We need a floor-standing SMT pick-and-place machine for small electronics firms that have outgrown their benchtop placers. Dealers will sell, install and repair it, so it has to come apart with ordinary hand tools. Plan on 300 a year. It's a mid-priced machine: cost matters, but not at the expense of placement. I want four nozzles, every part checked by camera in flight, 6,000 parts an hour, and chips within 0.1 mm. Parts go up to 6 mm tall and 20 g.

It stands in a line. Boards from 100 x 60 to 300 x 250 mm, 1.6 mm thick, pass left to right at 900 mm, with SMEMA signals, and we may touch only the outer 5 mm of two edges. It takes at least 45 bought 8 mm tape feeders, electric or air-driven. A feeder is 14.5 mm wide on a 19 mm pitch, has a 245 mm long seat and two 4 mm nose pins, stands 84 mm high and presents its part 25 mm behind its nose. Supply is 230 V single phase, 600 W average, and air at 0.6 MPa. With console and all feeders on, it gets 1.5 m of width and 1.8 m of depth. With both off, it must roll through a door 1.2 m wide and 2 m high. Keep it under 400 kg with two dozen loaded feeders.

Operators lean on the keyboard tray, so allow 300 N there. They also clear jammed tapes all day and won't lift a cover each time, so it must be safe to reach in: ISO 13857 and ISO 13855. We have turning, CNC milling, sheet metal, welding, powder coating, assembly and an electronics bench. Foundries, moulders, extruders, anodisers, plastics fabricators, board houses and the usual motion and pneumatics dealers are all within reach.

**Design reasoning**

**What 6,000 parts an hour asks of the axes**

Four parts a trip leaves 2.4 s for a trip. I plan X and Y for 1 m/s and 15 m/s². With about 17 kg of gantry moving in Y, that is 17 x 15 = 255 N, plus the effort of spinning screw and rotor, equal to roughly another 7 kg. The other loads are 300 N on the tray, and a gantry that runs into its end stops at full speed.

**Feeders on two sides of a still board**

One row of 45 feeders needs 44 x 19 = 836 mm of travel. Add a head 136 mm wide and a screw motor with its mount, 190 mm long, and a 1.2 m door leaves 38 mm for both pillars. So there are two banks of 26, front and rear, with the conveyor between them. The board stays clamped and the head moves. A moving board table would need twice the board's length and would shake parts that sit only in paste.

**Screws, not belts**

A toothed belt of this length gives by tenths of a millimetre under 255 N. A 16 mm ball screw has 201 mm² of steel, and over 680 mm it gives 255 x 680 / (210,000 x 201) = 0.004 mm, somewhat more at the thread's root. A 400 W servo of 1.27 N m on a 20 mm lead pushes 2π x 1.27 x 0.9 / 0.020 = 360 N, just what gantry and rotating parts need: (17 + 7) x 15 = 360 N. Friction comes out of the motor's short-time peak of 1,070 N. X uses the same motor, mount, bearings and lead.

A central Y screw would cross the board, and two screws need two matched drives. I use one, at the right. It pushes 407 mm from the working middle: 255 x 0.407 = 104 N m. If the right saddle alone resists that, its two guide blocks, 82 mm apart, see 1,270 N each. Six screws and two pins therefore tie the beam to that saddle. The left end gets four screws and one relieved pin.

The beam is a milled 60 x 40 mm aluminium bar with pockets. A 5 kg head at mid-span bends it by about 0.02 mm. One 15 mm rail on its front face carries the head, and 20 mm rails carry the beam.

**Stopping before metal meets metal**

At 1 m/s the gantry and its drive hold ½ x 24 x 1² = 12 J. Two buffers share it, but not equally. With the head at the right, where the screw also pushes, the right one stops about 18 of the 24 kg, or 9 J; the left one never sees more than about 6 J. Each is rated for 11 J in 7 mm, so 9 J takes about 6.3 mm and 2.8 kN, and 6 J about 5 mm and 2.3 kN. A drive that still pushes at its peak adds 1,070 x 0.007 = 7.5 J. That takes the right one to about 16.5 J, and an X buffer, with about 12 kg of head and drive to stop, to 13.5 J, so both must be larger. End sensors sit 25 mm (Y) and 11 mm (X) ahead of the buffers, so the drives should brake first.

**Four nozzles at 24 mm pitch**

A 42 mm stepper is wider than the pitch, so the four Z motors stand in two staggered rows. Each drives a slide by a belt from a 20-tooth pulley: 0.3 N m at 40 mm a turn is 47 N. A spring lifts each slide with 6 to 11 N when power fails, which saves four brakes. A hollow-shaft stepper turns each nozzle directly, and vacuum passes through its shaft.

**Photographing in flight**

Stopping over a camera and starting again costs 1 / 15 = 67 ms, or 0.27 s for four parts. Instead the camera sits in the middle of the front bank, and its ring light flashes for 30 µs as each nozzle passes. At 1 m/s that blurs the picture by 0.03 mm.

**A flat bed on a welded frame**

The frame is 100 x 50 x 4 steel tube, welded and not machined. The bed is 20 mm aluminium plate on four shimmed pads, so it can be levelled. It weighs about 43 kg. The same plate in iron adds about 73 kg, and takes the 358 kg or so that the pieces add up to past the 400 kg limit. Posts, rail bars, saddles and head plates are milled from 6061. Rails are pushed against milled shoulders, and dowels locate the main joints.

The cabinet's covers are mostly 1.5 mm DC01, laser-cut, folded or rolled, and powder coated. At 300 a year these processes need no moulds or special dies. They ask for constant thickness, open folds and plain outlines.

**Touching only 5 mm of board**

A 3 mm belt carries each edge. Air cylinders raise two bars, thinned at the top to stay inside the 5 mm zone, and press the board up against lips. Two 10 mm pistons at 0.5 MPa give 78 N a side. The rear rail moves on two linked lead screws. The board stop slides in a slot to half the board's length, which keeps every board centred on the clamps.

**Reaching in without lifting a hood**

A pane down to the feeders would have to be lifted for every jam. The front pane ends 121 mm above them, and a 14 mm light curtain guards the gap. Clear fillers close what the feeders leave open below it. With 10 ms for the curtain, 10 for the relay and 30 for its off-delay, ISO 13855 asks 2,000 x 0.050 = 100 mm. The head comes no nearer than 152 mm, but the Y chain's bend comes within about 110 mm round the cheek, and an off-delay of 50 ms would ask 140. At peak force the Y drive brakes in 24 x 1 / 1,070 = 22 ms, inside the 30. The rear is loaded less often, so it gets a fixed clear shield with a window for the feeders.

A pulled feeder would leave 2 x 19 - 14.5 = 23.5 mm between its neighbours, over the 20 that ISO 13857 allows. So a feeder-high fin of 2 mm aluminium stands between every two slots, bonded into a groove in the bank. That leaves 19 - 2 = 17 mm, and 19 mm at the ends of a row. Any slot may stay empty, and so may the whole rear bank.

The side openings for boards are 20 mm high, which asks for 120 mm and still passes 7.6 mm of board and part; 55 mm would ask for 850. On the left the gantry comes no nearer than 123 mm. On the right the Y chain would come within 67 mm, so a sheet welded inside the vent panel reaches 108 mm in over the rails' ends. The way round it to the gantry is at least 130 mm.

**Bought parts, cables and air**

Servos, drives, guides, ball screws, cylinders, ejectors, cameras, safety parts and feeders are bought. Leads and the head's air hose rise through the bed, then run in a Y chain of 88 mm bend radius and an X chain of 63 mm. Each spindle's lead and hose are coiled together to follow the stroke. Motor power goes through two contactors. Logic, vacuum and clamps stay live when the curtain is broken, so no part is dropped for want of vacuum.

**Building and servicing it**

The frame is welded and coated, then takes the wired mounting plate. Bed, banks, conveyor, gantry and head follow, then the covers, guards and hoods. Side panels, the upper vent panels, a front door and a rear hatch for the Y servo give access with ordinary hand tools. The console unbolts.

**Check against the brief**

- Output: not shown, to be tested. From the front bank I reckon 1.4 s of head moves and 8 x 2 x 20 / 400 = 0.8 s of nozzle strokes. That leaves 0.2 s of the 2.4 s for vacuum and settling, so strokes must overlap moves. Rear parts must travel 530 mm forward to the camera, so they are slower.
- 0.1 mm placement: to be tested. Nozzle rotation is open loop.
- Four nozzles with pictures in flight: met.
- 6 mm parts: met. Raised tips clear the clamped board by 18.5 mm, which leaves 6.5 mm between a carried and a placed part.
- 20 g: open, and at reduced acceleration only. The large nozzle holds 8 mm² x 80 kPa = 0.64 N. At 15 m/s² the part would need a friction coefficient of 0.3 / 0.44 = 0.68, and in a curtain stop, at 1,070 / 24 = 45 m/s², one of 2. It needs a wider nozzle, and its own speed limit.
- Boards: met, 90 x 50 to 350 x 280 mm, at 900 mm, carried and clamped within 5 mm of two edges, with two SMEMA sockets. Lips and clamp bars reach the full 5 mm, so they must be shortened by their tolerance. Missed in one point: the stop does touch a third edge, on its end face only.
- Feeders: met, 52 slots, each with a socket and an air fitting. All are reached between the end sensors, but 10 outer ones not by all four nozzles.
- Floor space: met, about 1.29 x 1.61 m of 1.5 x 1.8 m.
- Door: met, 1.01 m wide and 1.66 m high with the signal tower, for 1.2 x 2 m.
- Mass: to be weighed. The budget is 313 kg and the sum of the pieces, 26 feeders included, nearer 358 kg; the limit is 400 kg. With three of the four castors bearing, each takes 358 / 3 = 119 of its 120 kg, so it should be rolled with the feeders off, at about 109 kg each.
- 230 V and 0.6 MPa: met. 600 W average: to be tested.
- Tray: to be tested. 300 N at the front edge gives 73 N m and 35 MPa of bending in the tray's arm. At the right-hand corner it also twists the arm with 300 x 0.375 = 113 N m, so arm and pillar need a load test. There the 2 mm sheet overhangs its spar by 95 mm, and 300 N bends a 100 mm strip of it at 430 MPa, or about 340 MPa with its rim, both past the yield of DC01: it needs a second gusset.
- ISO 13855: met by calculation, with stopping time to be measured on each machine. It asks for 100 mm; the head comes no nearer than 152 mm, and the Y chain's bend no nearer than about 110 mm round the cheek.
- ISO 13857: met by calculation. An empty slot leaves 17 mm, or 19 mm at the end of a row, and the side openings for boards are 20 mm high. All of these ask for 120 mm, and the gantry comes no nearer than 123 mm.
- Clearing jams without lifting a cover: met at the front; missed at the rear, where the hood must be lifted or the feeder pulled out.
- Repair with hand tools: met for the bolted assemblies. The conveyor's bearings and bushes and the banks' fins are bonded in, and are changed together with their holders.
- Mid-range price: not costed; the parts list must be priced before release.

**To do next**

None of these is in the model that follows yet; all hold up its release.

1. Rear jams: swap the shield for a light curtain, and work out how much deeper the cabinet gets.
2. Board stop: leave it out, let the belt motors count boards in from the sensor, and test for slip.
3. Smaller changes: larger buffers on X and at the right Y rail, a second tray gusset, shorter lips and clamp bars, and a wider nozzle and a speed limit for 20 g parts.

design.py (build123d, millimetres) builds the pieces and their assembly, and ends with product, the parts list, where each made piece names the folder of its shop programs. Its other words: bodies: what moves as one, the first standing still; joins: how the copies of a body hold; joints: a tree, each at 0 in the pose drawn; stops: copies that meet at the end of a range; loops: pins that close a linkage; couples: gears, screws, belts and cables; springs: their two ends; cables: drawn only; order: each copy with the way it comes from, and how far; show: about six seconds of the product at work; carries: the load of its use; yearly: how many are made in a year; spec: the ratings, loads, sizes and flows of such a product; drives: what moves each axis; tools: tool points with their payload. Part 1 of 7:

FILE: design.py
"""Four-nozzle SMT pick-and-place machine: welded cabinet, X-Y gantry on ball screws, board conveyor, two feeder banks."""

import math
from functools import cache

from build123d import *


UP, DOWN, LEFT, RIGHT, FRONT, BACK = (0, 0, 1), (0, 0, -1), (-1, 0, 0), (1, 0, 0), (0, -1, 0), (0, 1, 0)
ORIGIN, CUT = [(0, 0, 0)], Mode.SUBTRACT
LEAD_IN = 0.5
PITCH = {2: 0.4, 3: 0.5, 4: 0.7, 5: 0.8, 6: 1, 8: 1.25, 10: 1.5, 16: 2}
CLEARANCE = {2: 2.4, 3: 3.4, 4: 4.5, 5: 5.5, 6: 6.6, 8: 9, 10: 11}
COUNTERBORE = {3: 6.5, 4: 8, 5: 10, 6: 11, 8: 15, 10: 18}
CAP_HEAD = {2: (3.8, 1.5), 3: (5.5, 2.5), 4: (7, 3), 5: (8.5, 4), 6: (10, 5), 8: (13, 6), 10: (16, 8)}  # across, key
CLINCH = {3: (4.2, 6.3, 1.5), 4: (5.4, 7.9, 2)}  # self-clinching nuts: shank, body, height
STUD = 4
DOWEL, DOWEL_LENGTH = 6, 16
SLIP = 0.02  # play of the seats for bought parts
LOOSE = {3: 4.2, 4: 5.5, 6: 8}  # screw holes that let a piece be set, or meet a weldment


def grid(xs, ys, zs):
    """Every point that has one of the given x, y and z."""
    xs, ys, zs = (v if isinstance(v, (list, tuple)) else [v] for v in (xs, ys, zs))
    return [(x, y, z) for x in xs for y in ys for z in zs]


def both(half, middle=0):
    return middle - half, middle + half


def row(count, pitch, middle=0):
    return [middle + (i - (count - 1) / 2) * pitch for i in range(count)]


def moved(points, by):
    return [tuple(a + b for a, b in zip(p, by)) for p in points]


# ---- Cabinet. Datum: the floor under its middle
SIDE, FACE, TOP = 500, 550, 1325  # half width, half depth, height
SKIRT, SEAM, SHEET, EDGE, BUTT = 100, 825, 1.5, 20, 0.7  # BUTT: the gap of a welded seam
MID = -35  # the working middle
RECESS, RECESS_Y, OPENING = 335, 265, 365  # half widths of the recess between the legs and of the hood's opening
FLARE = (858, 908)  # the opening widens between these heights
PANEL_Y, LIP, CHEEK, CHEEK_T = 441, 25, 55, 3
BOARD_PORT = ((-172, 122), (891, 911))  # 20 high: ISO 13857 then asks for 120 to what moves
PORT_COVER = ((392, SIDE), (-285, 192), (914, 914 + SHEET))
VENT_PANEL, VENT_WINDOW = (both(405), (865, 1240)), (both(370), (880, 1205))
VENTS = [(y, z) for y in row(6, 100, -15) for z in row(3, 40, 1090)]
VENT_SLOT = (55, 8)  # too narrow for a finger to reach the gantry, ISO 13857
VENT_PANEL_HOLES = grid(0, row(4, 258), 1222) + grid(0, both(387), (922, 1072))
DOOR, DOOR_Z, DOOR_GAP, DOOR_DEEP = (606, 392), 358, 2, 20
DOOR_PIVOT = (14 - DOOR[0] / 2, -12)
LOCKS = grid(250, (-116, 102), 0)
LUG, LOCK_PLAY = (24, 25, 5), 0.5
LOCK, LOCK_FLATS = 19, 16
ISOLATOR, CUP, ISOLATOR_HOLES = (-422, 742), (72, 20), grid(both(23), both(23), 0)
LEG_PLATE, LEG_PLATE_AT = (146, 190), (389, 715)
LEG_PLATE_HOLES = grid(both(64), row(3, 84), 0)
AIR_PLATE, AIR_PLATE_AT = (380, 160), (-220, 720)
AIR_PLATE_HOLES = grid(row(3, 178), both(72), 0)
GAUGE = (100, -25)
GAUGE_HOLES = grid(both(30), 15, 0)
REGULATOR_AT, REGULATOR_HOLES = (140, RECESS_Y, 350), grid(both(50), 0, 0)  # outside, where a hand reaches its valve and drain
SMEMA_AT, SMEMA_BORE, SMEMA_HOLES = grid(both(40, -140), RECESS_Y, 350), 31, grid(both(14.3), both(14.3), 0)  # IPC-SMEMA-9851 sockets, up and down the line
FAN, FAN_AT = 120, grid(both(170, MID), RECESS_Y, 590)
FAN_HOLES = grid(both(52.5), both(52.5), 0)
MAINS_INLET, VALVE_INLET, AIR_INLET = grid((-330, 210, 270), RECESS_Y, 230)
HATCH, HATCH_AT, HATCH_HOLES = (88, 132), (376, FACE, 970), grid(both(30), both(59), 0)  # lets the Y servo out
WALL_STUD, DOOR_STUD, PANEL_STUD, COVER_STUD = (-280, RECESS_Y, 200), (-230, 110, 0), (0, 0, 420), (490, 890)  # earth studs
DECK_SLOT, DECK_SLOT_AT = (60, 24, 8), (438, FACE - 24)  # cable way into a pillar

# ---- Frame
TUBE, TUBE_WALL, PLATE = (100, 50), 4, 12
LEG_X, LEG_Y, CROSS_Y = SIDE - SHEET - TUBE[0] / 2, 430, RECESS_Y - SHEET - TUBE[0] / 2
BED_Z, SHIM = (795, 815), 1
FRAME_TOP = BED_Z[0] - SHIM - PLATE
RAIL_Z = (SKIRT + TUBE[1] / 2, FRAME_TOP - TUBE[1] / 2)
LEG_LENGTH = SEAM - SKIRT - 2 * PLATE
FLOOR_Z = SKIRT + TUBE[1]
FOOT_X, FOOT_Y, CASTOR_Y = 440, 480, 300
PAD, PADS = 40, grid(both(428), both(330), BED_Z[1])
LEG_HOLES, SIDE_RAIL_HOLES = row(3, 260), both(300)
CAP_HOLES, STAY_HOLES = (grid(both(25), y, 0) for y in (FOOT_Y - LEG_Y, 0))
FOOT_HOLE = (FOOT_X - LEG_X, FOOT_Y - LEG_Y, PLATE / 2)
PANEL_HOLES = grid(0, both(LEG_Y), [(SEAM + SKIRT) / 2 + z for z in LEG_HOLES]) + grid(0, SIDE_RAIL_HOLES, RAIL_Z[0])
CHASSIS_X, CHASSIS_T, CHASSIS_HOLES = both(295, MID), 2, both(250, MID)
CHASSIS_Y = CROSS_Y - TUBE[0] / 2 - CHASSIS_T

# ---- Roof, hoods and console
ROOF_Y, ROOF_T = 160, 2
ROOF_HOLES = grid(0, both(100), TOP - 16)
HINGE_Y, HINGE_Z, HINGE_X = ROOF_Y + 2, TOP + 6, row(3, 265)
HINGE_HOLES, HINGE_REACH = both(15), 19
HOOD_OPEN, HOOD_HALF, HOOD_DROP, PANE, HOOD_FRAME_T = 87, OPENING - 2, 287, 5, 5
HANDLE_Z, HANDLE_HOLES = 1058, both(80)
STRUT_FOOT, STRUT_EYE = (-510, 1250), (-113, -29)  # on the cheek; on the hood, from its hinge
STRUT_X, STRUT_TUBE, STRUT_ROD, STRUT_PAD = OPENING - 11, 175, 210, 6
HOOD_STOP_Z, FITTING_HOLES = (1085, 1285), grid(0, both(9), 0)
HOOD_SWITCH, HOOD_SWITCH_Z, HOOD_SWITCH_REACH = (13, 26), 1306, 72  # on the left cover's lip, so far from the hinge; its top looks at the shut hood's steel frame
LAMP_HOLES = grid(both(190), -110, 0)
TOWER = (-445, 400, TOP)
BUTTON_PLATE, BUTTON_PLATE_AT = (88, 200), (408, 1066)
BUTTON_PLATE_HOLES = grid(both(38), both(94), 0)
STOP_BUTTON, BUTTONS = (0, 56, 0), grid(0, row(4, -27, -40), 0)
REAR_STOP, STOP_BORE = (BUTTON_PLATE_AT[0], FACE, BUTTON_PLATE_AT[1] + STOP_BUTTON[1]), 22.3  # IEC 60947-5-1, 22 mm
MONITOR, MONITOR_AT, VESA = (376, 316), (570, 1380), 75
ARM_T, ARM_Z, ARM_HOLES = 5, (1228, 1303), grid(SIDE, (-510, -466), (1240, 1290))
TRAY_X, TRAY_DEEP, TRAY_Z, TRAY_T = (325, 785), 250, 886, 2
TRAY_SPAR_X, GUSSET_T = (TRAY_X[0] + 15, TRAY_X[1] - 15), 3
TRAY_TUBE, TRAY_WALL, TRAY_FLANGE, TRAY_ARM_X, BACKING = (60, 20), 2, 8, 410, 6
BACKING_TOP, STAY_X, STAY_FOOT = 950, 399, 22
TRAY_HOLES, TRAY_MID = grid(both(45, TRAY_ARM_X), -FACE, (838, 856)), -FACE - TRAY_DEEP / 2
BUSH, MONITOR_LEAD, DESK_LEAD, TRAY_LEAD = 19, (SIDE, -428, 1275), (0, 62, 0), (495, -FACE - 24, TRAY_Z)  # where the console's leads go in
KEYBOARD, KEYBOARD_AT, MOUSE_AT = (350, 170), (508, -700), (735, -690)

# ---- Bed, feeder banks and part camera
BED_X, BED_Y, BED_NOTCH = 445, 455, (396, 400)
BOARD_Z, BANK_Z, BANK_Y = 900, 835, 470  # SMEMA transfer height
SLOT_PITCH, SLOT, SLOT_DEEP = 19, 15, 2
FRONT_SLOTS = [x for middle in both(170, MID) for x in row(13, SLOT_PITCH, middle)]
REAR_MID, NOSE_Y = -54, 225
REAR_SLOTS = row(26, SLOT_PITCH, REAR_MID)
BANKS = {"front": (both(312, MID), -NOSE_Y, FRONT_SLOTS), "rear": (both(264, REAR_MID), NOSE_Y, REAR_SLOTS)}  # ends, feeders' noses, slots
FENCE_T, FENCE_TOP, NOSE_PIN, NOSE_PINS, PICK = 12, 880, 4, (850, 870), 25
NOSE_PIN_LONG, TAPE_EXIT = 10, BANK_Y + 23  # spent tape falls from a feeder in front of its bank
LATCH_GROOVE, BARB = (BANK_Y - 14, BANK_Y - 8), 0.8
STRIP_Z, STRIP_HOLES = 740, grid(row(4, 200, MID), -BED_Y, 805)
STATIONS, STATION_GROUPS = row(13, 14), both(140)  # each feeder has a socket above and a hose fitting below
SOCKETS, SOCKET_Z, SOCKET_HOLES, SOCKET_BAR_T, FITTING_Z = 490, 787, both(253), 3, STRIP_Z + 19
FEEDER_PCB, FEEDER_PCB_HOLES, VALVE_BAR_HOLES = (200, 60), grid(both(95), both(24), 0), grid(both(90), 23, 0)
FEEDER_PLUG, VALVE_PLUG = (70, 21, 0), (0, 20, 0)  # on the feeder board
CAMERA_AT, CAMERA_BOX = (MID, -280, BANK_Z), (88, 45)
CAMERA_BOX_HOLES, CAMERA_HOLES, RING_HOLES = grid(both(37), both(37), 0), grid(both(17), both(17), 0), grid(both(32), 0, 0)
RING_SEAT, RING_Z, RING_BORE, RING_LEAD, RING_LEAD_AT = 76, 16, 32, 11, (0, 22.5, 0)
CONE_RIM, GLASS = 4, 2
BIN_AT, BIN, MAGNET = (138, 151, BED_Z[1]), (80, 46, 70), (15, 3)  # all four nozzles reach it
CABLE_HOLE, CABLE_HOLES = 52, [(365, 295), (85, -55)]
BED_EARTH, BOARD_SENSORS = (320, 305, BED_Z[1]), grid((-42, -430, 430), -140, BED_Z[1])  # the board at the stop, coming in and going out

# ---- Gantry. The beam's datum is the nozzle line, the head's the middle of the nozzle row; heights count from the floor
X_RANGE, Y_RANGE = both(268, MID), (-348, 278)  # from buffer to buffer
HEAD_X, HEAD_Y = 115, 70
BAR_X, BAR, BAR_Y, BAR_Z = both(341, MID), (30, 45), (-395, 536), 930
SHOULDER, Z_SHOULDER = 3, (3.5, 1)  # each rail is pushed against a milled shoulder before its screws are tightened
POST_Y, POST_LONG, POST_HOLES, PEDESTAL_STEP = (-335, 378), 90, both(30), 15
POST_ARCH, END_PLATE_T, END_PLATE_HOLES = (22, 29, 25), 3, grid(both(8), -POST_LONG / 2, (35, 100))  # arch: depth, height left at each end, radius
GUARD_X, GUARD_Y, GUARD_TOP, GUARD_HOLES = (-23, 27), 445, TOP - HOOD_DROP - 4, grid(0, BAR_Y[1], (12, 28))
RAILS = {20: (17.5, 5, 8.5), 15: (15, 4, 5.3), 9: (6.5, 3, 3.5)}  # by width: height, screw, counterbore
BLOCKS = {20: (30, 44, 78, 32, 36, 5, 6), 15: (28, 34, 62, 26, 26, 4, 5), 9: (10, 20, 40, 15, 16, 3, 3.5)}  # height, width, length, holes across and along, thread, its depth
SADDLE_Y, SADDLE_T, Y_BLOCKS, CARRIAGE_HALF = (46, 210), 12, both(41, 128), 65
SADDLE_HEEL, RAIL_SPARE = (27, 8), 6  # the right saddle is so much thicker outboard of its blocks
SADDLE_Z = BAR_Z + BAR[1] + BLOCKS[20][0]
Y_BUFFERS, X_BUFFERS = ([a + b for a, b in zip(*ends)] for ends in ((Y_RANGE, SADDLE_Y), (X_RANGE, both(CARRIAGE_HALF))))  # their faces
Y_RAIL, X_RAIL = ((a - RAIL_SPARE, b + RAIL_SPARE) for a, b in (Y_BUFFERS, X_BUFFERS))
Y_RAIL_HOLES = row(13, 60, sum(Y_RAIL) / 2)
BEAM_X, BEAM_Y, BEAM_Z = (-418, 360), (74, 134), (SADDLE_Z + SADDLE_T, SADDLE_Z + SADDLE_T + 40)
BEAM_MID, X_RAIL_Z, X_BLOCKS = sum(BEAM_Y) / 2, sum(BEAM_Z) / 2, both(32)
BEAM_FLOOR = BEAM_Z[0] + 8
BEAM_HOLES = [grid(xs, both(12, BEAM_MID), BEAM_Z[1]) for xs in (both(12), (*both(12), 42))]  # left and right, from the middle of the rail
BEAM_PINS = [[(0, BEAM_MID, BEAM_Z[0])], [(-14, 127, BEAM_Z[0]), (44, 82, BEAM_Z[0])]]  # the pair on the driven side keeps the gantry square
X_RAIL_HOLES = row(11, 60, MID)
BUFFER, BUFFER_HIGH, X_BUFFER_Z = (16, 24), 34, X_RAIL_Z - 6  # hard, so that the axes stop before the Y nut or the head cover meets metal
STOP_BLOCK_HALF, STOP_BLOCK_Y, STOP_BLOCK_FOOT, STOP_BLOCK_HOLES = 10, (10, 48), 12, grid(0, (17, 42), 0)  # from the buffer's face
# Ball screw drives, alike on X and Y, measured from the motor's flange
LEAD, AXIS_HIGH, MOUNT, MOUNT_LONG = 20, 32, 62, 80
SERVO_HOLES = grid(both(24.75), both(24.75), 0)  # 60 mm servo flange, PCD 70
FOOT_HOLES, MOUNT_FEET, MOUNT_PINS, MOUNT_WAIST = both(24), (23, 52), (23, 68), 8
CAP_SCREWS = grid(both(14), both(14), MOUNT_LONG)
THRUST, THRUST_AT, THRUST_SHOULDER, CAP_GAP = (12, 28, 16), 62, 23, 0.2  # the gap lets the cap clamp the outer rings
SERVO_PILOT, END_BEARING, NUT_BODY = 50, 26, 28
Y_SCREW_X, Y_MOTOR_Y, SUPPORT_AT, SUPPORT_T, SUPPORT_EAR = 372, 436, -365, 20, 14
NUT_HOLES, NUT_BRACKET_HOLES, NUT_BRACKET = grid(both(13.4), both(13.4), 0), grid(both(12), both(12), 0), (44, 40)
Y_NUT_AT, NUT_FLANGE = 36, 10
# The end sensors see the nut or its bracket so far before a buffer. The drives then brake with their peak force, from 1 m/s in 14 mm (Y) and 8 mm (X).
Y_OVERRUN, X_OVERRUN, SENSOR_HOLE, SENSOR_EYE = 25, 11, (-8, 0, 0), 2.5
NUT_ENDS = (-NUT_BRACKET[1] / 2 - NUT_FLANGE, NUT_BRACKET[1] / 2)
Y_HOME = (Y_SCREW_X + 14, Y_RANGE[0] + Y_OVERRUN + Y_NUT_AT + NUT_ENDS[0] - SENSOR_EYE, BAR_Z)
Y_LIMIT = (BAR_X[1] + BAR[0] / 2, Y_RANGE[1] - Y_OVERRUN + Y_NUT_AT + NUT_ENDS[1], BAR_Z + 16)
X_HOME, X_LIMIT = grid((X_RANGE[0] + X_OVERRUN + NUT_ENDS[0] - SENSOR_EYE, X_RANGE[1] - X_OVERRUN + NUT_ENDS[1] + SENSOR_EYE), BEAM_Y[0] + 9, BEAM_Z[1])
CHAIN, CHAIN_BAND, CHAIN_T = (40, 22, 20), 3, 4  # width, height, link pitch; thickness of its side bands, and of its feet and steel carriers
Y_CHAIN_X, Y_CHAIN_Z, Y_CHAIN_FIXED, Y_CHAIN_MOVING, Y_CHAIN_RUN = 425, (960, 1136), -10, 50, 440
X_CHAIN_Y, X_CHAIN_Z, X_CHAIN_FIXED, X_CHAIN_MOVING, X_CHAIN_RUN = 170, (1123, 1249), 0, 0, 380  # no longer than the stroke needs: its bend stays clear of the shut hoods' struts
Y_TRAY_Y = (-374, 200)
Y_TRAY_HOLES = grid(both(12, Y_CHAIN_X), (Y_TRAY_Y[0] - 15, Y_TRAY_Y[1] + 15), BED_Z[1])
X_TRAY_HOLES = grid(row(3, 260, MID), BEAM_Y[1], X_RAIL_Z)
CHAIN_ARM_HOLES = grid(both(20), AXIS_HIGH, 69)

# ---- Guards of the openings under the shut panes: a light curtain and clear fillers at the front, a clear shield at the rear
FEEDER_HIGH, GUARD_GAP, HOT_BEND, GUARD_CORNER, GUARD_WASHER = 84, 3, 10, 3, 0.8
FEEDER_TOP, BESIDE_SLOT = BANK_Z - SLOT_DEEP + FEEDER_HIGH, SLOT / 2 + GUARD_GAP
CURTAIN, CURTAIN_FIELD, CURTAIN_SLOT = ((-7, 23), 160, 13), 140, 8  # across from its rays, long, thick; from its lowest ray to its highest
CURTAIN_Y, CURTAIN_Z, CURTAIN_HOLES = 20 - FACE, FEEDER_TOP + 2 * GUARD_GAP + CURTAIN_FIELD / 2, grid(16, both(60), 0)  # ISO 13855: 100 or more ahead of the gantry
SHIELD_Y, SHIELD_TOP, SHIELD_FLANGE = BAR_Y[1] + SHEET + PANE, TOP - HOOD_DROP + 20, 40  # it laps behind the pane
FIN_T, FIN_DEEP, FIN_Y, FIN_GROOVE = 2, 8, (410, SHIELD_Y), (408, BANK_Y + 10)  # the groove's inner end is round
FIN_X = {which: [(a + b) / 2 for a, b in zip(spots, spots[1:]) if b - a < 2 * SLOT_PITCH] for which, (_, _, spots) in BANKS.items()}
FILLER_T, FILLER_TAIL, FILLER_SCREW_Y, FILLER_SCREW_DEEP = 8, 398, (410, 446), 12

# ---- Head
SPINDLES, Z_STROKE, NOZZLE_SPRING = row(4, 24), 25, 4.5
COVER_HALF, COVER_Z, COVER_FRONT, COVER_BACK, COVER_T = (50, 68), (960, 1022, 1085, 1290), -30, 85, 1
COVER_TAIL = (50, 115)  # length, depth
HEAD_PLATE_Y, HEAD_PLATE_Z, CARRIAGE_T = (28, 38), (980, 1254, 1274), 8
HEAD_HOLES, HEAD_DOWELS = grid(both(57), 0, (1094, 1132)), grid(both(57), 0, 1113)
COVER_HOLES = grid(0, sum(HEAD_PLATE_Y) / 2, (1152, 1226))
Z_RAIL, Z_BLOCK_Z = (1000, 1065), 1045
Z_RAIL_HOLES = row(3, 20, sum(Z_RAIL) / 2)
Z_STOP, Z_STOP_HOLES = (94, 8, 6), both(24)
Z_MOTOR_Z, IDLER_Z, BELT_Y, BELT = (1165, 1209, 1165, 1209), 1085, 22.5, (6, 0.63)  # a belt's width and back; its teeth lie in the grooves of pulleys and clamp
PULLEY_R, PULLEY_FEED = 6.1, 40  # GT2, 20 teeth
STEPPER_HOLES, SPINDLE_HOLES = grid(both(15.5), both(15.5), 0), grid(both(8), both(8), 0)  # NEMA 17 and NEMA 8
STEPPER_PILOT, SPINDLE_PILOT = 22, 15
SLIDE_HALF, SLIDE_Y, SLIDE_Z, SLIDE_FOOT, FLAG = 11, (11, 18), (980, 1062, 1148), 6, 15
CLAMP_Z, CLAMP_HOLES, CLAMP_T, BELT_SQUEEZE = (1121, 1137), both(4, 1129), 4, 0.1
GROOVES, GROOVE = row(7, 2, sum(CLAMP_Z) / 2), (1.2, 0.7, 0.75)  # GT2: wide at the mouth and at the floor, deep
SPRING_AT, SPRING_Z, SPRING_D, SPRING_WIRE, SPRING_FREE = (8.5, 7), (1080, 1212), 5, 0.7, 100
NOZZLE_TIP, HOLDER_Z = 922, (950, 978)
SHANK, SHANK_RING, SHANK_RING_Z = (8.5, 18), (6, 1.5), 14  # a nozzle's shank, and the O-ring that seals and holds it
MANIFOLD, MANIFOLD_Z = (120, 28), (1222, 1246)
MANIFOLD_HOLES = grid(both(24), HEAD_PLATE_Y[0], 1240)
Z_SENSOR_Z = 1146
MARK_CAMERA_Z, LEAD_GROOVE = 986, (37, 6, 4.5)  # its lead runs down the carriage: place, width, depth
SHELF_Z, SHELF_T, SHELF_HOLES = 1234, 4, grid(both(20), HEAD_PLATE_Y[1], 1262)
PCB, PCB_T, PCB_HOLES = (120, 84), 1.6, grid(both(55), both(37), 0)
HEAD_PCB_Y, SHELF_BACK, SHELF_TAB, PILLARS = 90, 137, 24, (6, 12)
UPRIGHT_PCB, UPRIGHT_HOLES = (0, 104, 1185), grid(both(30), 86, SHELF_Z)  # the Z motors' board hangs under the shelf, its plugs to the rear
MOTOR_PLUGS, BUS_PLUG, OUTPUT_PLUG, INPUT_PLUG = grid(SPINDLES, 32, PCB_T), (34, -34, PCB_T), (-4, -34, PCB_T), (-32, -34, PCB_T)  # on the board

# ---- Conveyor. A rail's datum is the middle of its inner face
FRONT_RAIL_Y, WIDTH_RANGE, BOARD_WIDTH = -165, (50, 280), 190
TRACK_HALF, TRACK_T, TRACK_Z, LEDGE = 495, 10, (864, 903.5, 909), 3.5
BOARD_LENGTHS, MOUTH = (90, 350), (6, 3, 893)  # a shorter board would dip between two machines; IPC-SMEMA-9851 lead-in: length, width, floor
ROLLER_X, ROLLER_Z, ROLLER_D, EDGE_BELT = 470, 887, 20, (3, 1.4)
LIPS, LIP_HOLES, LIP_REACH, LIP_FLAT, LIP_RAMP = row(3, 130), both(15), 5, 25, (10, 3)
LIFTER_Y, LIFTER_LOW, LAND = (3.8, 8.8), 875.5, 7  # the clamp bar rises under the lips; for so far down it keeps within SMEMA's 5 mm edge zone
STAND_X, STAND_T, STAND_Z, GUIDE_DX, GUIDE_Z = both(230), 16, 890, 18, 842
STAND_Y = (FRONT_RAIL_Y - TRACK_T - STAND_T / 2, 158)
STAND_HOLES, STAND_FEET = grid(both(12), 0, 884), both(43)
COLLAR, GUIDE_SHAFT, GUIDE_BUSH, WIDTH_BEARING = 8, 12, 21, 16
WIDTH_MOTOR_Y, WIDTH_FEET = 232, grid(both(29), 22, 0)
CYLINDER_HOLES, CYLINDER_PLATE_HOLES = grid(both(16), 0, 869), grid(both(14), 0, 881)
CYLINDER_RODS, TABLE_BACK = grid(both(7), 14, 0), 20
LONG_REEL, SHORT_REEL = (-490, -105), (-375, -100)
LONG_FEEDERS = [0, 1, 2, 3, 4, 12, 13, 14, 15, 16, 17, 18]  # slots of the electric feeders; the rest are pneumatic
CYLINDER_STROKE, WIDTH_SENSOR_Z = 10, 867
WORK, WORK_X = (160, 1.6), -410
CLAMP_TOP, FINGER, FINGER_TOP = 894.5, 12, 891
# The stop is set in its slot to half the board's length, so that every board stands in the middle of the clamps
STOP_X, STOP_Y, STOP_FOOT, STOP_SLOT_Y, STOP_T = (WORK[0] + FINGER) / 2, -131, 31, 19, 3
STOP_HOLES = grid(both(10, sum(BOARD_LENGTHS) / 4 + FINGER / 2), STOP_Y + STOP_SLOT_Y, BED_Z[1])

# ---- Electrics on the mounting plate: width, height, depth, and places (x, z)
UNITS = {"drive": ((45, 150, 150), [(165, 610), (228, 610)]), "supply": ((115, 215, 30), [(-255, 590), (-125, 590)]), "filter": ((55, 90, 45), [(-270, 255)]),
         "computer": ((240, 130, 70), [(30, 255)]), "valves": ((100, 80, 40), [(200, 410)])}
DIN_RAIL, DIN_AT = 450, (-85, 400)  # EN 60715, 35 x 7.5
DIN_HOLES = both(DIN_RAIL / 2 - 10)
DIN_UNITS = {"terminals": ((72, 50, 42), [-255]), "breaker": ((36, 85, 68), [-195]), "contactor": ((45, 80, 85), [-148, -100]), "relay": ((45, 100, 105), [-50]), "earth": ((52, 50, 42), [5]),
             "fuses": ((62, 70, 60), [65])}
BASE_PCB_AT, CHASSIS_EARTH = (30, 600), (-205, CHASSIS_Y, 255)


# ---- Features that the pieces are built from
def facing(points, way=UP, lift=0):
    """Places at the points whose z looks along way, lifted along it; on a wall their y is up."""
    across = Vector(RIGHT) if way[2] else Vector(UP).cross(Vector(way))
    return [Location(Plane(Vector(p) + Vector(way) * lift, across, way)) for p in points]


def within(outer, inner):
    return [a * b for a in outer for b in inner]


def points_of(places):
    return [tuple(p.position) for p in places]


def sketch(plane, corners):
    """A closed outline through corners (u, v) or (u, v, radius)."""
    with BuildSketch(plane) as s:
        Polygon(*[c[:2] for c in corners], align=None)
        for u, v, radius in (c for c in corners if len(c) > 2 and c[2]):
            fillet(s.vertices().sort_by_distance((u, v, 0))[0], radius)
    return s.sketch


def rectangle(us, vs, radius=0):
    return [(us[0], vs[0], radius), (us[1], vs[0], radius), (us[1], vs[1], radius), (us[0], vs[1], radius)]


def symmetric(corners):
    """An outline from its right half."""
    return [*corners, *[(-u, *rest) for u, *rest in reversed(corners)]]


def prism(axis, corners, span, mode=Mode.ADD):
    """An outline in (y, z), (x, z) or (x, y), extruded along axis "x", "y" or "z", or along a plane's normal, over span."""
    if isinstance(axis, Plane):
        plane, way = axis.offset(min(span)), axis.z_dir
    else:
        plane, way = {"x": (Plane.YZ.offset(min(span)), RIGHT), "y": (Plane.XZ.offset(-min(span)), BACK), "z": (Plane.XY.offset(min(span)), UP)}[axis]
    extrude(sketch(plane, corners), abs(span[1] - span[0]), dir=way, mode=mode)


def block(xs, ys, zs, mode=Mode.ADD):
    with Locations((min(xs), min(ys), min(zs))):
        Box(*(abs(b - a) for a, b in (xs, ys, zs)), align=Align.MIN, mode=mode)


def rod(points, way, d, span, mode=Mode.ADD):
    """Cylinders at the points, over span along way."""
    with Locations(*facing(points, way, min(span))):
        Cylinder(d / 2, abs(span[1] - span[0]), align=(Align.CENTER, Align.CENTER, Align.MIN), mode=mode)


def hexagon(across_flats, span, mode=Mode.ADD):
    with BuildSketch(Plane.XY.offset(min(span))) as s:
        RegularPolygon(across_flats / 2, 6, major_radius=False)
    extrude(s.sketch, abs(span[1] - span[0]), mode=mode)


def turned(corners, mode=Mode.ADD):
    """A profile in (radius, z), revolved about z."""
    revolve(sketch(Plane.XZ, corners), Axis.Z, mode=mode)


def slots(plane, centres, length, width, span, turn=0):
    with BuildSketch(plane.offset(span[0])) as s:
        with Locations(*centres):
            SlotOverall(length, width, rotation=turn)
    extrude(s.sketch, span[1] - span[0], mode=CUT)


def folded(axis, path, t, span, mode=Mode.ADD):
    """Sheet of thickness t to the left of a path, bent at each corner to its inside radius (t if none is given), and as wide as span."""
    ways = [(Vector(*b[:2]) - Vector(*a[:2])).normalized() for a, b in zip(path, path[1:])]
    near, far = [], []
    for k, corner in enumerate(path):
        before, after = ways[max(k - 1, 0)], ways[min(k, len(ways) - 1)]
        out = Vector(*corner[:2]) + Vector(UP).cross(before + after) * (t / (1 + before.dot(after)))
        turn, r = before.cross(after).Z, corner[2] if len(corner) > 2 else t
        near.append((*corner[:2], turn and r + t * (turn > 0)))
        far.append((out.X, out.Y, turn and r + t * (turn < 0)))
    prism(axis, near + far[::-1], span, mode)


def pan(size, deep, t):
    """A sheet whose outer face lies on z = 0, with four flanges folded down and relieved corners."""
    for axis, half, other in (("y", size[0] / 2, size[1] / 2), ("x", size[1] / 2, size[0] / 2)):
        folded(axis, [(half, -deep), (half, 0), (-half, 0), (-half, -deep)], t, both(other - 2 * t))


def drilled(points, way, d, depth):
    """Holes from a face that looks along way."""
    rod(points, way, d, (-depth, 0), CUT)


def coned(points, way, big, small, lift, length):
    with Locations(*facing(points, way, lift - length)):
        Cone(small / 2, big / 2, length, align=(Align.CENTER, Align.CENTER, Align.MIN), mode=CUT)


def blind(points, way, d, depth):
    """Holes that end in the drill's point."""
    drilled(points, way, d, depth)
    coned(points, way, d, 0, -depth, 0.3 * d)


def tapped(points, way, size, depth):
    """Blind threads, drilled three pitches deeper."""
    blind(points, way, size - PITCH[size], depth + 3 * PITCH[size])
    drilled(points, way, size, depth)


def counterbored(points, way, size, depth, sunk):
    drilled(points, way, CLEARANCE[size], depth)
    drilled(points, way, COUNTERBORE[size], sunk)


def seat(points, way, d, depth):
    """A bore that fits, with its lead-in."""
    drilled(points, way, d, depth)
    coned(points, way, d + 2 * LEAD_IN, d, 0, LEAD_IN)


def dowel_holes(points, way, play=0):
    """Reamed for half a dowel: tight, or with play."""
    blind(points, way, DOWEL - 0.2, DOWEL_LENGTH / 2 + 2)
    seat(points, way, DOWEL + play, DOWEL_LENGTH / 2 + 1.5)


def clinch_holes(places, size):
    """Holes for self-clinching nuts; a nut's place lies on the sheet's inner face."""
    for place in places:
        rod([tuple(place.position)], tuple(place.z_axis.direction), CLINCH[size][0], (-3, 0), CUT)


def window(size, at, span):
    """An opening (long, wide, corner radius) through a level sheet."""
    prism("z", rectangle(both(size[0] / 2, at[0]), both(size[1] / 2, at[1]), size[2]), span, CUT)


def on(datums, points=ORIGIN, way=UP, lift=0):
    return within(datums, facing(points, way, lift))


# ---- Frame
def tube(axis, length, size=TUBE, wall=TUBE_WALL):
    prism(axis, rectangle(both(size[0] / 2), both(size[1] / 2), 2 * wall), both(length / 2))
    prism(axis, rectangle(both(size[0] / 2 - wall), both(size[1] / 2 - wall), wall), both(length / 2), CUT)


@cache
def make_leg():
    with BuildPart() as p:
        tube("z", LEG_LENGTH)
        drilled(grid(TUBE[0] / 2, 0, LEG_HOLES), RIGHT, 4, TUBE_WALL)
    return p.part


@cache
def make_side_rail():
    with BuildPart() as p:
        tube("y", 2 * LEG_Y - TUBE[1])
        drilled(grid(TUBE[0] / 2, SIDE_RAIL_HOLES, 0), RIGHT, 4, TUBE_WALL)
    return p.part


@cache
def make_cross_rail():
    with BuildPart() as p:
        tube("x", 2 * LEG_X - TUBE[0])
        drilled(grid(CHASSIS_HOLES, -TUBE[0] / 2, 0), FRONT, 4, TUBE_WALL)
        drilled(grid(CHASSIS_HOLES, -TUBE[0] / 4, TUBE[1] / 2), UP, 4, TUBE_WALL)
    return p.part


def leg_end():
    prism("z", rectangle(both(TUBE[0] / 2), (-TUBE[1] / 2, FOOT_Y - LEG_Y + 25), 2 * TUBE_WALL), both(PLATE / 2))
    drilled(grid(0, 0, PLATE / 2), UP, 14, PLATE)  # vents the leg


@cache
def make_foot_plate():
    with BuildPart() as p:
        leg_end()
        drilled([FOOT_HOLE], UP, 16, PLATE)
    return p.part


@cache
def make_leg_cap():
    with BuildPart() as p:
        leg_end()
        drilled(moved(CAP_HOLES + STAY_HOLES, (0, 0, PLATE / 2)), UP, 6, PLATE)
    return p.part


@cache
def make_pad():
    with BuildPart() as p:
        prism("z", rectangle(both(PAD / 2), both(PAD / 2), 4), (-PLATE, 0))
        drilled(ORIGIN, UP, 10, PLATE)
    return p.part


# ---- Base panels
def leg_cover(right, rear):
    inner = MID + right * RECESS
    path = [(right * SIDE, rear * (PANEL_Y + 1)), (right * SIDE, rear * FACE, EDGE - SHEET), (inner, rear * FACE), (inner, rear * (RECESS_Y - SHEET))]
    folded("z", path[::right * rear], SHEET, (SKIRT, SEAM))
    block(both(5, inner), (0, rear * (BED_Y + 2)), (FRAME_TOP, SEAM), CUT)  # lets the bed pass


@cache
def make_left_leg_cover():
    with BuildPart() as p:
        leg_cover(-1, -1)
        prism("y", rectangle(both(CUP[0] / 2 - SHEET, ISOLATOR[0]), both(CUP[0] / 2 - SHEET, ISOLATOR[1]), 1), both(5, -FACE), CUT)
    return p.part


@cache
def make_right_leg_cover():
    with BuildPart() as p:
        leg_cover(1, -1)
        prism("y", rectangle(both(LEG_PLATE[0] / 2 - 18, LEG_PLATE_AT[0]), both(LEG_PLATE[1] / 2 - 18, LEG_PLATE_AT[1]), 5), both(5, -FACE), CUT)
        clinch_holes(SMALL_CLINCH_NUTS["Right leg cover"], 3)
    return p.part


@cache
def make_left_rear_leg_cover():
    with BuildPart() as p:
        leg_cover(-1, 1)
    return p.part


@cache
def make_right_rear_leg_cover():
    with BuildPart() as p:
        leg_cover(1, 1)
    return p.part


@cache
def make_isolator_cup():
    with BuildPart() as p:
        pan((CUP[0], CUP[0]), CUP[1], SHEET)
        drilled(ORIGIN, UP, 45, SHEET)
        drilled(ISOLATOR_HOLES, UP, CLINCH[3][0], SHEET)
    return p.part


@cache
def make_leg_plate():
    with BuildPart() as p:
        prism("z", rectangle(both(LEG_PLATE[0] / 2), both(LEG_PLATE[1] / 2), 3), (0, SHEET))
        rod(LEG_PLATE_HOLES, UP, CLEARANCE[3], (0, SHEET), CUT)
        rod([DESK_LEAD], UP, BUSH, (0, SHEET), CUT)
    return p.part


def recess_wall(ys):
    block(both(RECESS, MID), ys, (SKIRT, FRAME_TOP))


@cache
def make_front_wall():
    with BuildPart() as p:
        recess_wall((-RECESS_Y, SHEET - RECESS_Y))
        prism("y", rectangle(both(DOOR[0] / 2 + DOOR_GAP, MID), both(DOOR[1] / 2 + DOOR_GAP, DOOR_Z), 1), both(5, -RECESS_Y), CUT)
    return p.part


@cache
def make_rear_wall():
    with BuildPart() as p:
        recess_wall((RECESS_Y - SHEET, RECESS_Y))
        slots(Plane.XZ, [(x, z + dz) for x, _, z in FAN_AT for dz in row(9, 11)], 88, 7, both(5, -RECESS_Y))
        drilled(points_of(within(facing(FAN_AT, BACK), facing(FAN_HOLES))), BACK, CLEARANCE[4], SHEET)
        drilled([MAINS_INLET, VALVE_INLET, AIR_INLET], BACK, 20.5, SHEET)
        drilled(moved(REGULATOR_HOLES, REGULATOR_AT), BACK, CLEARANCE[4], SHEET)
        drilled(SMEMA_AT, BACK, SMEMA_BORE, SHEET)
        clinch_holes(SMALL_CLINCH_NUTS["Rear wall"], 3)
        drilled([WALL_STUD], BACK, STUD, SHEET)
    return p.part


@cache
def make_floor():
    with BuildPart() as p:
        prism("z", rectangle(both(LEG_X - TUBE[0] / 2 + 20), both(RECESS_Y - 2 * SHEET - 32), 3), (0, SHEET))
        slots(Plane.XY, [(x, y) for x in row(4, 130, MID) for y in row(6, 20, -50)], 100, 6, (0, SHEET))  # air inlet
        rod(grid(CHASSIS_HOLES, CROSS_Y - TUBE[0] / 4, 0), UP, CLEARANCE[6], (0, SHEET), CUT)
    return p.part


def side_panel():
    prism("x", rectangle(both(PANEL_Y), (SKIRT, SEAM - 1), 2), (-SHEET, 0))
    drilled(PANEL_HOLES, RIGHT, LOOSE[4], SHEET)
    drilled([PANEL_STUD], RIGHT, STUD, SHEET)


@cache
def make_left_panel():
    with BuildPart() as p:
        side_panel()
    return p.part


@cache
def make_right_panel():
    y, z = AIR_PLATE_AT
    with BuildPart() as p:
        side_panel()
        prism("x", rectangle(both(AIR_PLATE[0] / 2 - 24, y), both(AIR_PLATE[1] / 2 - 16, z), 5), (-SHEET, 0), CUT)
        drilled([(0, y + u, z + v) for u, v, _ in AIR_PLATE_HOLES], RIGHT, CLINCH[3][0], SHEET)
    return p.part


@cache
def make_air_plate():
    with BuildPart() as p:
        prism("z", rectangle(both(AIR_PLATE[0] / 2), both(AIR_PLATE[1] / 2), 3), (0, SHEET))
        rod(AIR_PLATE_HOLES, UP, CLEARANCE[3], (0, SHEET), CUT)
        rod(moved(GAUGE_HOLES, (*GAUGE, 0)), UP, CLEARANCE[4], (0, SHEET), CUT)
        rod([(*GAUGE, 0)], UP, 42, (0, SHEET), CUT)
    return p.part


@cache
def make_door():
    with BuildPart() as p:
        pan(DOOR, DOOR_DEEP, SHEET)
        with BuildSketch(*facing(LOCKS)) as lock_holes:  # their flats keep the barrels from turning
            Circle((LOCK + 0.3) / 2)
            Rectangle(2 * LOCK, LOCK_FLATS + 0.3, mode=Mode.INTERSECT)
        extrude(lock_holes.sketch, -SHEET, mode=CUT)
        drilled([DOOR_STUD], UP, STUD, SHEET)
        drilled(grid(DOOR_PIVOT[0], DOOR[1] / 2, DOOR_PIVOT[1]), BACK, 6.2, DOOR[1])
    return p.part


@cache
def make_door_lug():  # pivots the door
    with BuildPart() as p:
        prism("z", rectangle(both(LUG[0] / 2), (DOOR_PIVOT[1] + SHEET, DOOR_PIVOT[1] + SHEET + LUG[1]), 1), both(LUG[2] / 2))
        drilled(grid(0, 0, LUG[2] / 2), UP, 5, LUG[2])
    return p.part


@cache
def make_door_keeper():  # stops the door, and the lock's cam goes behind it
    back = SHEET + LUG[1] - LOCK_PLAY
    with BuildPart() as p:
        prism("z", [(DOOR_GAP + 1, SHEET), (LUG[0], SHEET), (LUG[0], back, 2), (-6, back, 2), (-6, DOOR_DEEP, 1), (DOOR_GAP + 1, DOOR_DEEP, 2)], both(LUG[2] / 2))
    return p.part


@cache
def make_chassis():  # the mounting plate of the electrics
    z, top = FLOOR_Z + SHEET, FRAME_TOP
    with BuildPart() as p:
        folded("x", [(CHASSIS_Y, top), (CHASSIS_Y, z), (CROSS_Y - 8, z)], CHASSIS_T, CHASSIS_X)
        drilled(grid(CHASSIS_HOLES, CHASSIS_Y, RAIL_Z[1]), FRONT, LOOSE[4], CHASSIS_T)
        drilled(grid(CHASSIS_HOLES, CROSS_Y - TUBE[0] / 4, z + CHASSIS_T), UP, LOOSE[4], CHASSIS_T)
        clinch_holes(CLINCH_NUTS["Chassis"], 4)
        clinch_holes(SMALL_CLINCH_NUTS["Chassis"], 3)
    return p.part


# ---- Upper covers
def side_cover(right):
    """The side wall, with both pillars and its strip of the roof rolled from it."""
    x, inner, foot = right * SIDE, MID + right * OPENING, MID + right * RECESS
    low, high, r = SEAM + SHEET, TOP - EDGE, EDGE - SHEET
    folded("z", [(foot, -FACE), (x, -FACE, r), (x, FACE, r), (foot, FACE)][::right], SHEET, (low, high - 0.1))
    prism("y", [(foot, FLARE[0]), (inner, FLARE[1]), (inner, TOP), (foot, TOP)], both(FACE), CUT)
    block((inner, x - right * EDGE), both(FACE), (high - 5 - BUTT, high), CUT)  # the seam to the roof strip, welded and ground
    folded("x", [(FACE, high - 5), (FACE, TOP, r), (-FACE, TOP, r), (-FACE, high - 5)], SHEET, (x - right * (EDGE + BUTT), inner))
    block((inner, inner + right * 4), both(FACE - CHEEK), (high, TOP), CUT)  # relieves the lip
    folded("y", [(x, low), (x, TOP, r), (inner, TOP), (inner, TOP - LIP)][::right], SHEET, both(FACE - CHEEK - 2))
    folded("y", [(x, high - EDGE), (x, TOP, r), (x - right * 2 * EDGE, TOP)][::right], SHEET, both(FACE - EDGE - BUTT))
    prism("x", rectangle(*VENT_WINDOW, 8), both(5, x), CUT)
    name = "Right cover" if right > 0 else "Left cover"
    clinch_holes(SMALL_CLINCH_NUTS[name], 3)
    clinch_holes(CLINCH_NUTS[name], 4)
    rod(points_of(STUDS[name]), RIGHT, STUD, both(SHEET), CUT)


@cache
def make_left_cover():
    with BuildPart() as p:
        side_cover(-1)
        drilled([TOWER], UP, 22.5, SHEET)
    return p.part


@cache
def make_right_cover():
    x, z = BUTTON_PLATE_AT
    with BuildPart() as p:
        side_cover(1)
        prism("y", rectangle(both(BUTTON_PLATE[0] / 2 - 14, x), both(BUTTON_PLATE[1] / 2 - 6, z), 4), both(5, -FACE), CUT)
        prism("y", rectangle(both(HATCH[0] / 2 - 5, HATCH_AT[0]), both(HATCH[1] / 2 - 15, HATCH_AT[2]), 4), both(5, FACE), CUT)
        drilled(TRAY_HOLES, FRONT, CLEARANCE[6], SHEET)
        drilled(ARM_HOLES, RIGHT, CLEARANCE[6], SHEET)
        drilled([MONITOR_LEAD], RIGHT, BUSH, SHEET)
        drilled([REAR_STOP], BACK, STOP_BORE, SHEET)
    return p.part


@cache
def make_hatch():
    with BuildPart() as p:
        prism("z", rectangle(both(HATCH[0] / 2), both(HATCH[1] / 2), 3), (0, SHEET))
        rod(HATCH_HOLES, UP, CLEARANCE[3], (0, SHEET), CUT)
    return p.part


@cache
def make_tray_backing():  # the tray is screwed to it through the pillar's skin
    with BuildPart() as p:
        prism("y", rectangle((MID + OPENING + 8, SIDE - EDGE - 2), (SEAM + 5, BACKING_TOP), 4), (SHEET - FACE, SHEET + BACKING - FACE))
        rod(TRAY_HOLES, BACK, 5, (SHEET, SHEET + BACKING), CUT)
    return p.part


@cache
def make_tray_stay():  # leads the tray's load from its backing into the leg
    z, front, (near, far) = SEAM + SHEET, SHEET + BACKING - FACE, both(STAY_FOOT, -LEG_Y)
    bend = z + 2 * BACKING + 1
    with BuildPart() as p:
        folded("y", [(STAY_X, bend + 10), (STAY_X, z), (LEG_X + STAY_HOLES[1][0] + 11, z)], BACKING, (near, far))
        prism("x", [(front, BACKING_TOP - 5), (front, z), (near - BACKING, z), (near - BACKING, bend + 2, 2), (near, bend + 2, 2), (near, bend - 1), (far, bend - 1), (far, z + 50, 8), (front + 30, BACKING_TOP - 5, 8)], (STAY_X, STAY_X + BACKING))
        rod(moved(STAY_HOLES, (LEG_X, -LEG_Y, z)), UP, LOOSE[6], (0, BACKING), CUT)
    return p.part


@cache
def make_arm_backing():
    with BuildPart() as p:
        prism("x", rectangle((EDGE + 2 - FACE, -446), (1170, TOP - EDGE - 2), 4), (SIDE - SHEET - BACKING, SIDE - SHEET))
        rod(ARM_HOLES, LEFT, 5, (SHEET, SHEET + BACKING), CUT)
    return p.part


@cache
def make_vent_panel():
    """Comes off for work on the gantry; the board passes through it."""
    with BuildPart() as p:
        prism("x", rectangle(*VENT_PANEL, 4), (0, SHEET))
        prism("x", rectangle(*BOARD_PORT, 4), (0, SHEET), CUT)
        slots(Plane.YZ, VENTS, *VENT_SLOT, (0, SHEET))
        rod(VENT_PANEL_HOLES, RIGHT, CLEARANCE[3], (0, SHEET), CUT)
    return p.part


@cache
def make_port_cover():
    """Lies over the rails' ends, inside the right vent panel: no finger in the port gets round it to the Y chain or the Y nut."""
    (inner, wall), (front, back), zs = PORT_COVER
    with BuildPart() as p:
        prism("z", [(wall, front), (wall, back), (inner, back, 5), (inner, front, 5)], zs)
    return p.part


def cheek(hand):
    """The inner face of a pillar. x runs from the opening's edge toward the middle (times hand), y back from the pillar's face."""
    flare = hand * (OPENING - RECESS)
    folded("y", [(flare, SEAM + SHEET), (flare, FLARE[0]), (0, FLARE[1]), (0, TOP - SHEET)][::hand], CHEEK_T, (SHEET, CHEEK))
    prism("x", [(SHEET, TOP - EDGE - 1), (SHEET, TOP - SHEET, EDGE - SHEET), (EDGE + 1, TOP - SHEET), (EDGE + 1, TOP), (0, TOP), (0, TOP - EDGE - 1)], both(5), CUT)
    rod(grid(0, PANE + 8, [z + dz for z in HOOD_STOP_Z for _, dz, _ in FITTING_HOLES]), RIGHT, 3, both(CHEEK_T), CUT)
    rod(grid(0, FACE + STRUT_FOOT[0], STRUT_FOOT[1]), RIGHT, CLEARANCE[6], both(CHEEK_T), CUT)
    slots(Plane.YZ, [(FACE + CURTAIN_Y, CURTAIN_Z)], CURTAIN_FIELD + CURTAIN_SLOT, CURTAIN_SLOT, both(CHEEK_T), 90)  # the light curtain looks through the front pair
    rod([(0, FACE + CURTAIN_Y + y, CURTAIN_Z + z) for y, z, _ in CURTAIN_HOLES], RIGHT, CLEARANCE[4], both(CHEEK_T), CUT)


@cache
def make_left_cheek():
    with BuildPart() as p:
        cheek(1)
    return p.part


@cache
def make_right_cheek():
    with BuildPart() as p:
        cheek(-1)
    return p.part


@cache
def make_cover_foot():
    with BuildPart() as p:
        folded("y", [(-36, 0), (TUBE[0] / 2, 0), (TUBE[0] / 2, 30)], 3, both(20))
        rod(grid(both(CAP_HOLES[1][0]), 0, 0), UP, LOOSE[6], (0, 3), CUT)
    return p.part


@cache
def make_strut_pad():
    with BuildPart() as p:
        prism("z", rectangle(both(11), both(11), 5), (0, STRUT_PAD))
        rod(ORIGIN, UP, 5, (0, STRUT_PAD), CUT)
    return p.part

def deck(right, edge):
    """The floor of an upper cover; edge is its inner edge beside the bed."""
    x, foot, y = right * SIDE, MID + right * RECESS, BED_Y + 2
    half = [(x, FACE, EDGE), (foot, FACE, 1), (foot, y, 1), (right * BED_NOTCH[0], y, 2)]
    if edge > BED_NOTCH[0]:
        half += [(right * BED_NOTCH[0], BED_NOTCH[1], 1), (right * edge, BED_NOTCH[1], 2)]
    prism("z", half + [(u, -v, r) for u, v, r in reversed(half)], (0, SHEET))
    rod(grid(both(25, right * LEG_X), both(FOOT_Y), 0), UP, LOOSE[6], (0, SHEET), CUT)
    window(DECK_SLOT, (right * DECK_SLOT_AT[0], -right * DECK_SLOT_AT[1]), (0, SHEET))


@cache
def make_left_deck():
    with BuildPart() as p:
        deck(-1, BED_NOTCH[0])
        window((30, 18, 3), BOARD_SENSORS[1], (0, SHEET))
    return p.part


@cache
def make_right_deck():
    with BuildPart() as p:
        deck(1, BED_X + 1)
        rod(moved(STAY_HOLES, (LEG_X, -LEG_Y, 0)), UP, LOOSE[6], (0, SHEET), CUT)
    return p.part


@cache
def make_roof():
    with BuildPart() as p:
        pan((2 * OPENING, 2 * ROOF_Y), LIP, ROOF_T)
        drilled(ROOF_HINGE_HOLES, UP, CLINCH[4][0], ROOF_T)
        drilled(LAMP_HOLES, UP, STUD, ROOF_T)
        drilled(moved(ROOF_HOLES, (OPENING, 0, -TOP)), RIGHT, CLEARANCE[4], 2 * OPENING)
    return p.part


# ---- Hoods, shut, about the middle of their hinge line
@cache
def make_pane():
    top, front = TOP - HINGE_Z, HINGE_Y - FACE
    with BuildPart() as p:
        folded("x", [(-2, top), (front, top, EDGE - PANE), (front, top - HOOD_DROP)], PANE, both(HOOD_HALF))
        fillet(p.edges().filter_by(Axis.Y).group_by(Axis.Z)[0], 25)
        drilled(HOOD_HINGE_HOLES + HOOD_ARM_HOLES, UP, CLEARANCE[5], PANE)
        drilled(grid(HANDLE_HOLES, front, HANDLE_Z - HINGE_Z), FRONT, CLEARANCE[5], PANE)
    return p.part


@cache
def make_hood_frame():
    top, t = TOP - HINGE_Z - PANE, HOOD_FRAME_T
    y, z = STRUT_EYE
    with BuildPart() as p:
        prism("z", symmetric([(HOOD_HALF - 2 * t, -2), (HOOD_HALF - 2 * t, y - 22), (HOOD_HALF - 30, y - 22, 4), (HOOD_HALF - 30, -58, 4)]), (top - t, top))
        for hand in (1, -1):
            folded("y", [(hand * HOOD_HALF, z - 10), (hand * HOOD_HALF, top), (hand * (HOOD_HALF - 20), top)][::hand], t, (y - 22, y + 22))
        drilled(moved(HOOD_HINGE_HOLES + HOOD_ARM_HOLES, (0, 0, -PANE)), UP, 4, t)
        drilled(grid(HOOD_HALF, y, z), RIGHT, 5, 2 * HOOD_HALF)
    return p.part


# ---- Console
@cache
def make_button_plate():
    with BuildPart() as p:
        prism("z", rectangle(both(BUTTON_PLATE[0] / 2), both(BUTTON_PLATE[1] / 2), 6), (0, 2))
        rod(BUTTON_PLATE_HOLES, UP, CLEARANCE[3], (0, 2), CUT)
        rod([STOP_BUTTON], UP, STOP_BORE, (0, 2), CUT)
        rod(BUTTONS, UP, 16.2, (0, 2), CUT)
    return p.part


@cache
def make_monitor_arm():
    x, z = MONITOR_AT
    front, reach = -FACE - 2 * ARM_T, x + VESA / 2 + 15
    with BuildPart() as p:
        folded("z", [(SIDE, -452), (SIDE, front), (reach, front)], ARM_T, ARM_Z)
        prism("y", rectangle((SIDE + 2 * ARM_T + 4, reach), (ARM_Z[0] + 10, z + 52), 10), (front, front + ARM_T))
        rod(ARM_HOLES, RIGHT, CLEARANCE[5], (0, ARM_T), CUT)
        drilled(VESA_HOLES, BACK, CLEARANCE[4], ARM_T)  # VESA 75
    return p.part


@cache
def make_tray():
    with BuildPart() as p:
        prism("z", [(TRAY_X[0], -FACE - 1, 2), (TRAY_X[0], -FACE - TRAY_DEEP, 22), (TRAY_X[1], -FACE - TRAY_DEEP, 22), (TRAY_X[1], -FACE - 1, 22)], (TRAY_Z - TRAY_T, TRAY_Z))
        drilled([TRAY_LEAD], UP, BUSH, TRAY_T)
    return p.part


@cache
def make_tray_rim():
    back, front, top = -FACE - 1, -FACE - TRAY_DEEP, TRAY_Z - TRAY_T
    with BuildPart() as p:
        folded("z", [(TRAY_X[0], back - 2), (TRAY_X[0], front, 20), (TRAY_X[1], front, 20), (TRAY_X[1], back, 20), (SIDE - EDGE, back)], TRAY_T, (top - 10, top))
    return p.part


@cache
def make_tray_flange():
    with BuildPart() as p:
        prism("y", rectangle((TRAY_SPAR_X[0], TRAY_ARM_X + 57), (SEAM + 4, TRAY_Z - TRAY_T), 3), (-FACE - TRAY_FLANGE, -FACE))
        drilled(TRAY_HOLES, BACK, CLEARANCE[5], TRAY_FLANGE)
    return p.part


@cache
def make_tray_gusset():
    top, low, tip = TRAY_Z - TRAY_T, SEAM + 4, 20 - FACE - TRAY_DEEP
    with BuildPart() as p:
        prism("x", [(-FACE - 1, top), (-FACE - 1, low, 2), (-FACE - 35, low, 10), (tip, top - 10, 3), (tip, top)], (TRAY_SPAR_X[0] - GUSSET_T, TRAY_SPAR_X[0]))
    return p.part


@cache
def make_tray_arm():
    with BuildPart() as p:
        tube("y", TRAY_DEEP / 2 - TRAY_FLANGE - TRAY_TUBE[0] / 2, TRAY_TUBE, TRAY_WALL)
    return p.part


@cache
def make_tray_spar():
    with BuildPart() as p:
        tube("x", TRAY_SPAR_X[1] - TRAY_SPAR_X[0], TRAY_TUBE, TRAY_WALL)
    return p.part


# ---- Bed and feeder banks
def bank_holes(which):
    """Where a bank is screwed and dowelled to the bed, and its fence to it."""
    ends, nose, _ = BANKS[which]
    out = math.copysign(1, nose)
    xs, ys = (ends[0] + 9, ends[1] - 9), (nose + out * 35, out * (BED_Y - 25))
    return grid(xs, ys, BANK_Z), grid(xs, sum(ys) / 2, BED_Z[1]), grid(row(4, (ends[1] - ends[0]) / 3.5, sum(ends) / 2), nose, BED_Z[1] + 9)


def filler_holes(which):
    """In both ends of a bank, in line with its own screws."""
    xs = sorted({x for x, _, _ in bank_holes(which)[0]})
    return grid(xs, [math.copysign(y, BANKS[which][1]) for y in FILLER_SCREW_Y], BANK_Z)


def camera_window(zs):
    prism("z", rectangle(both(26, CAMERA_AT[0]), both(26, CAMERA_AT[1]), 7), zs, CUT)
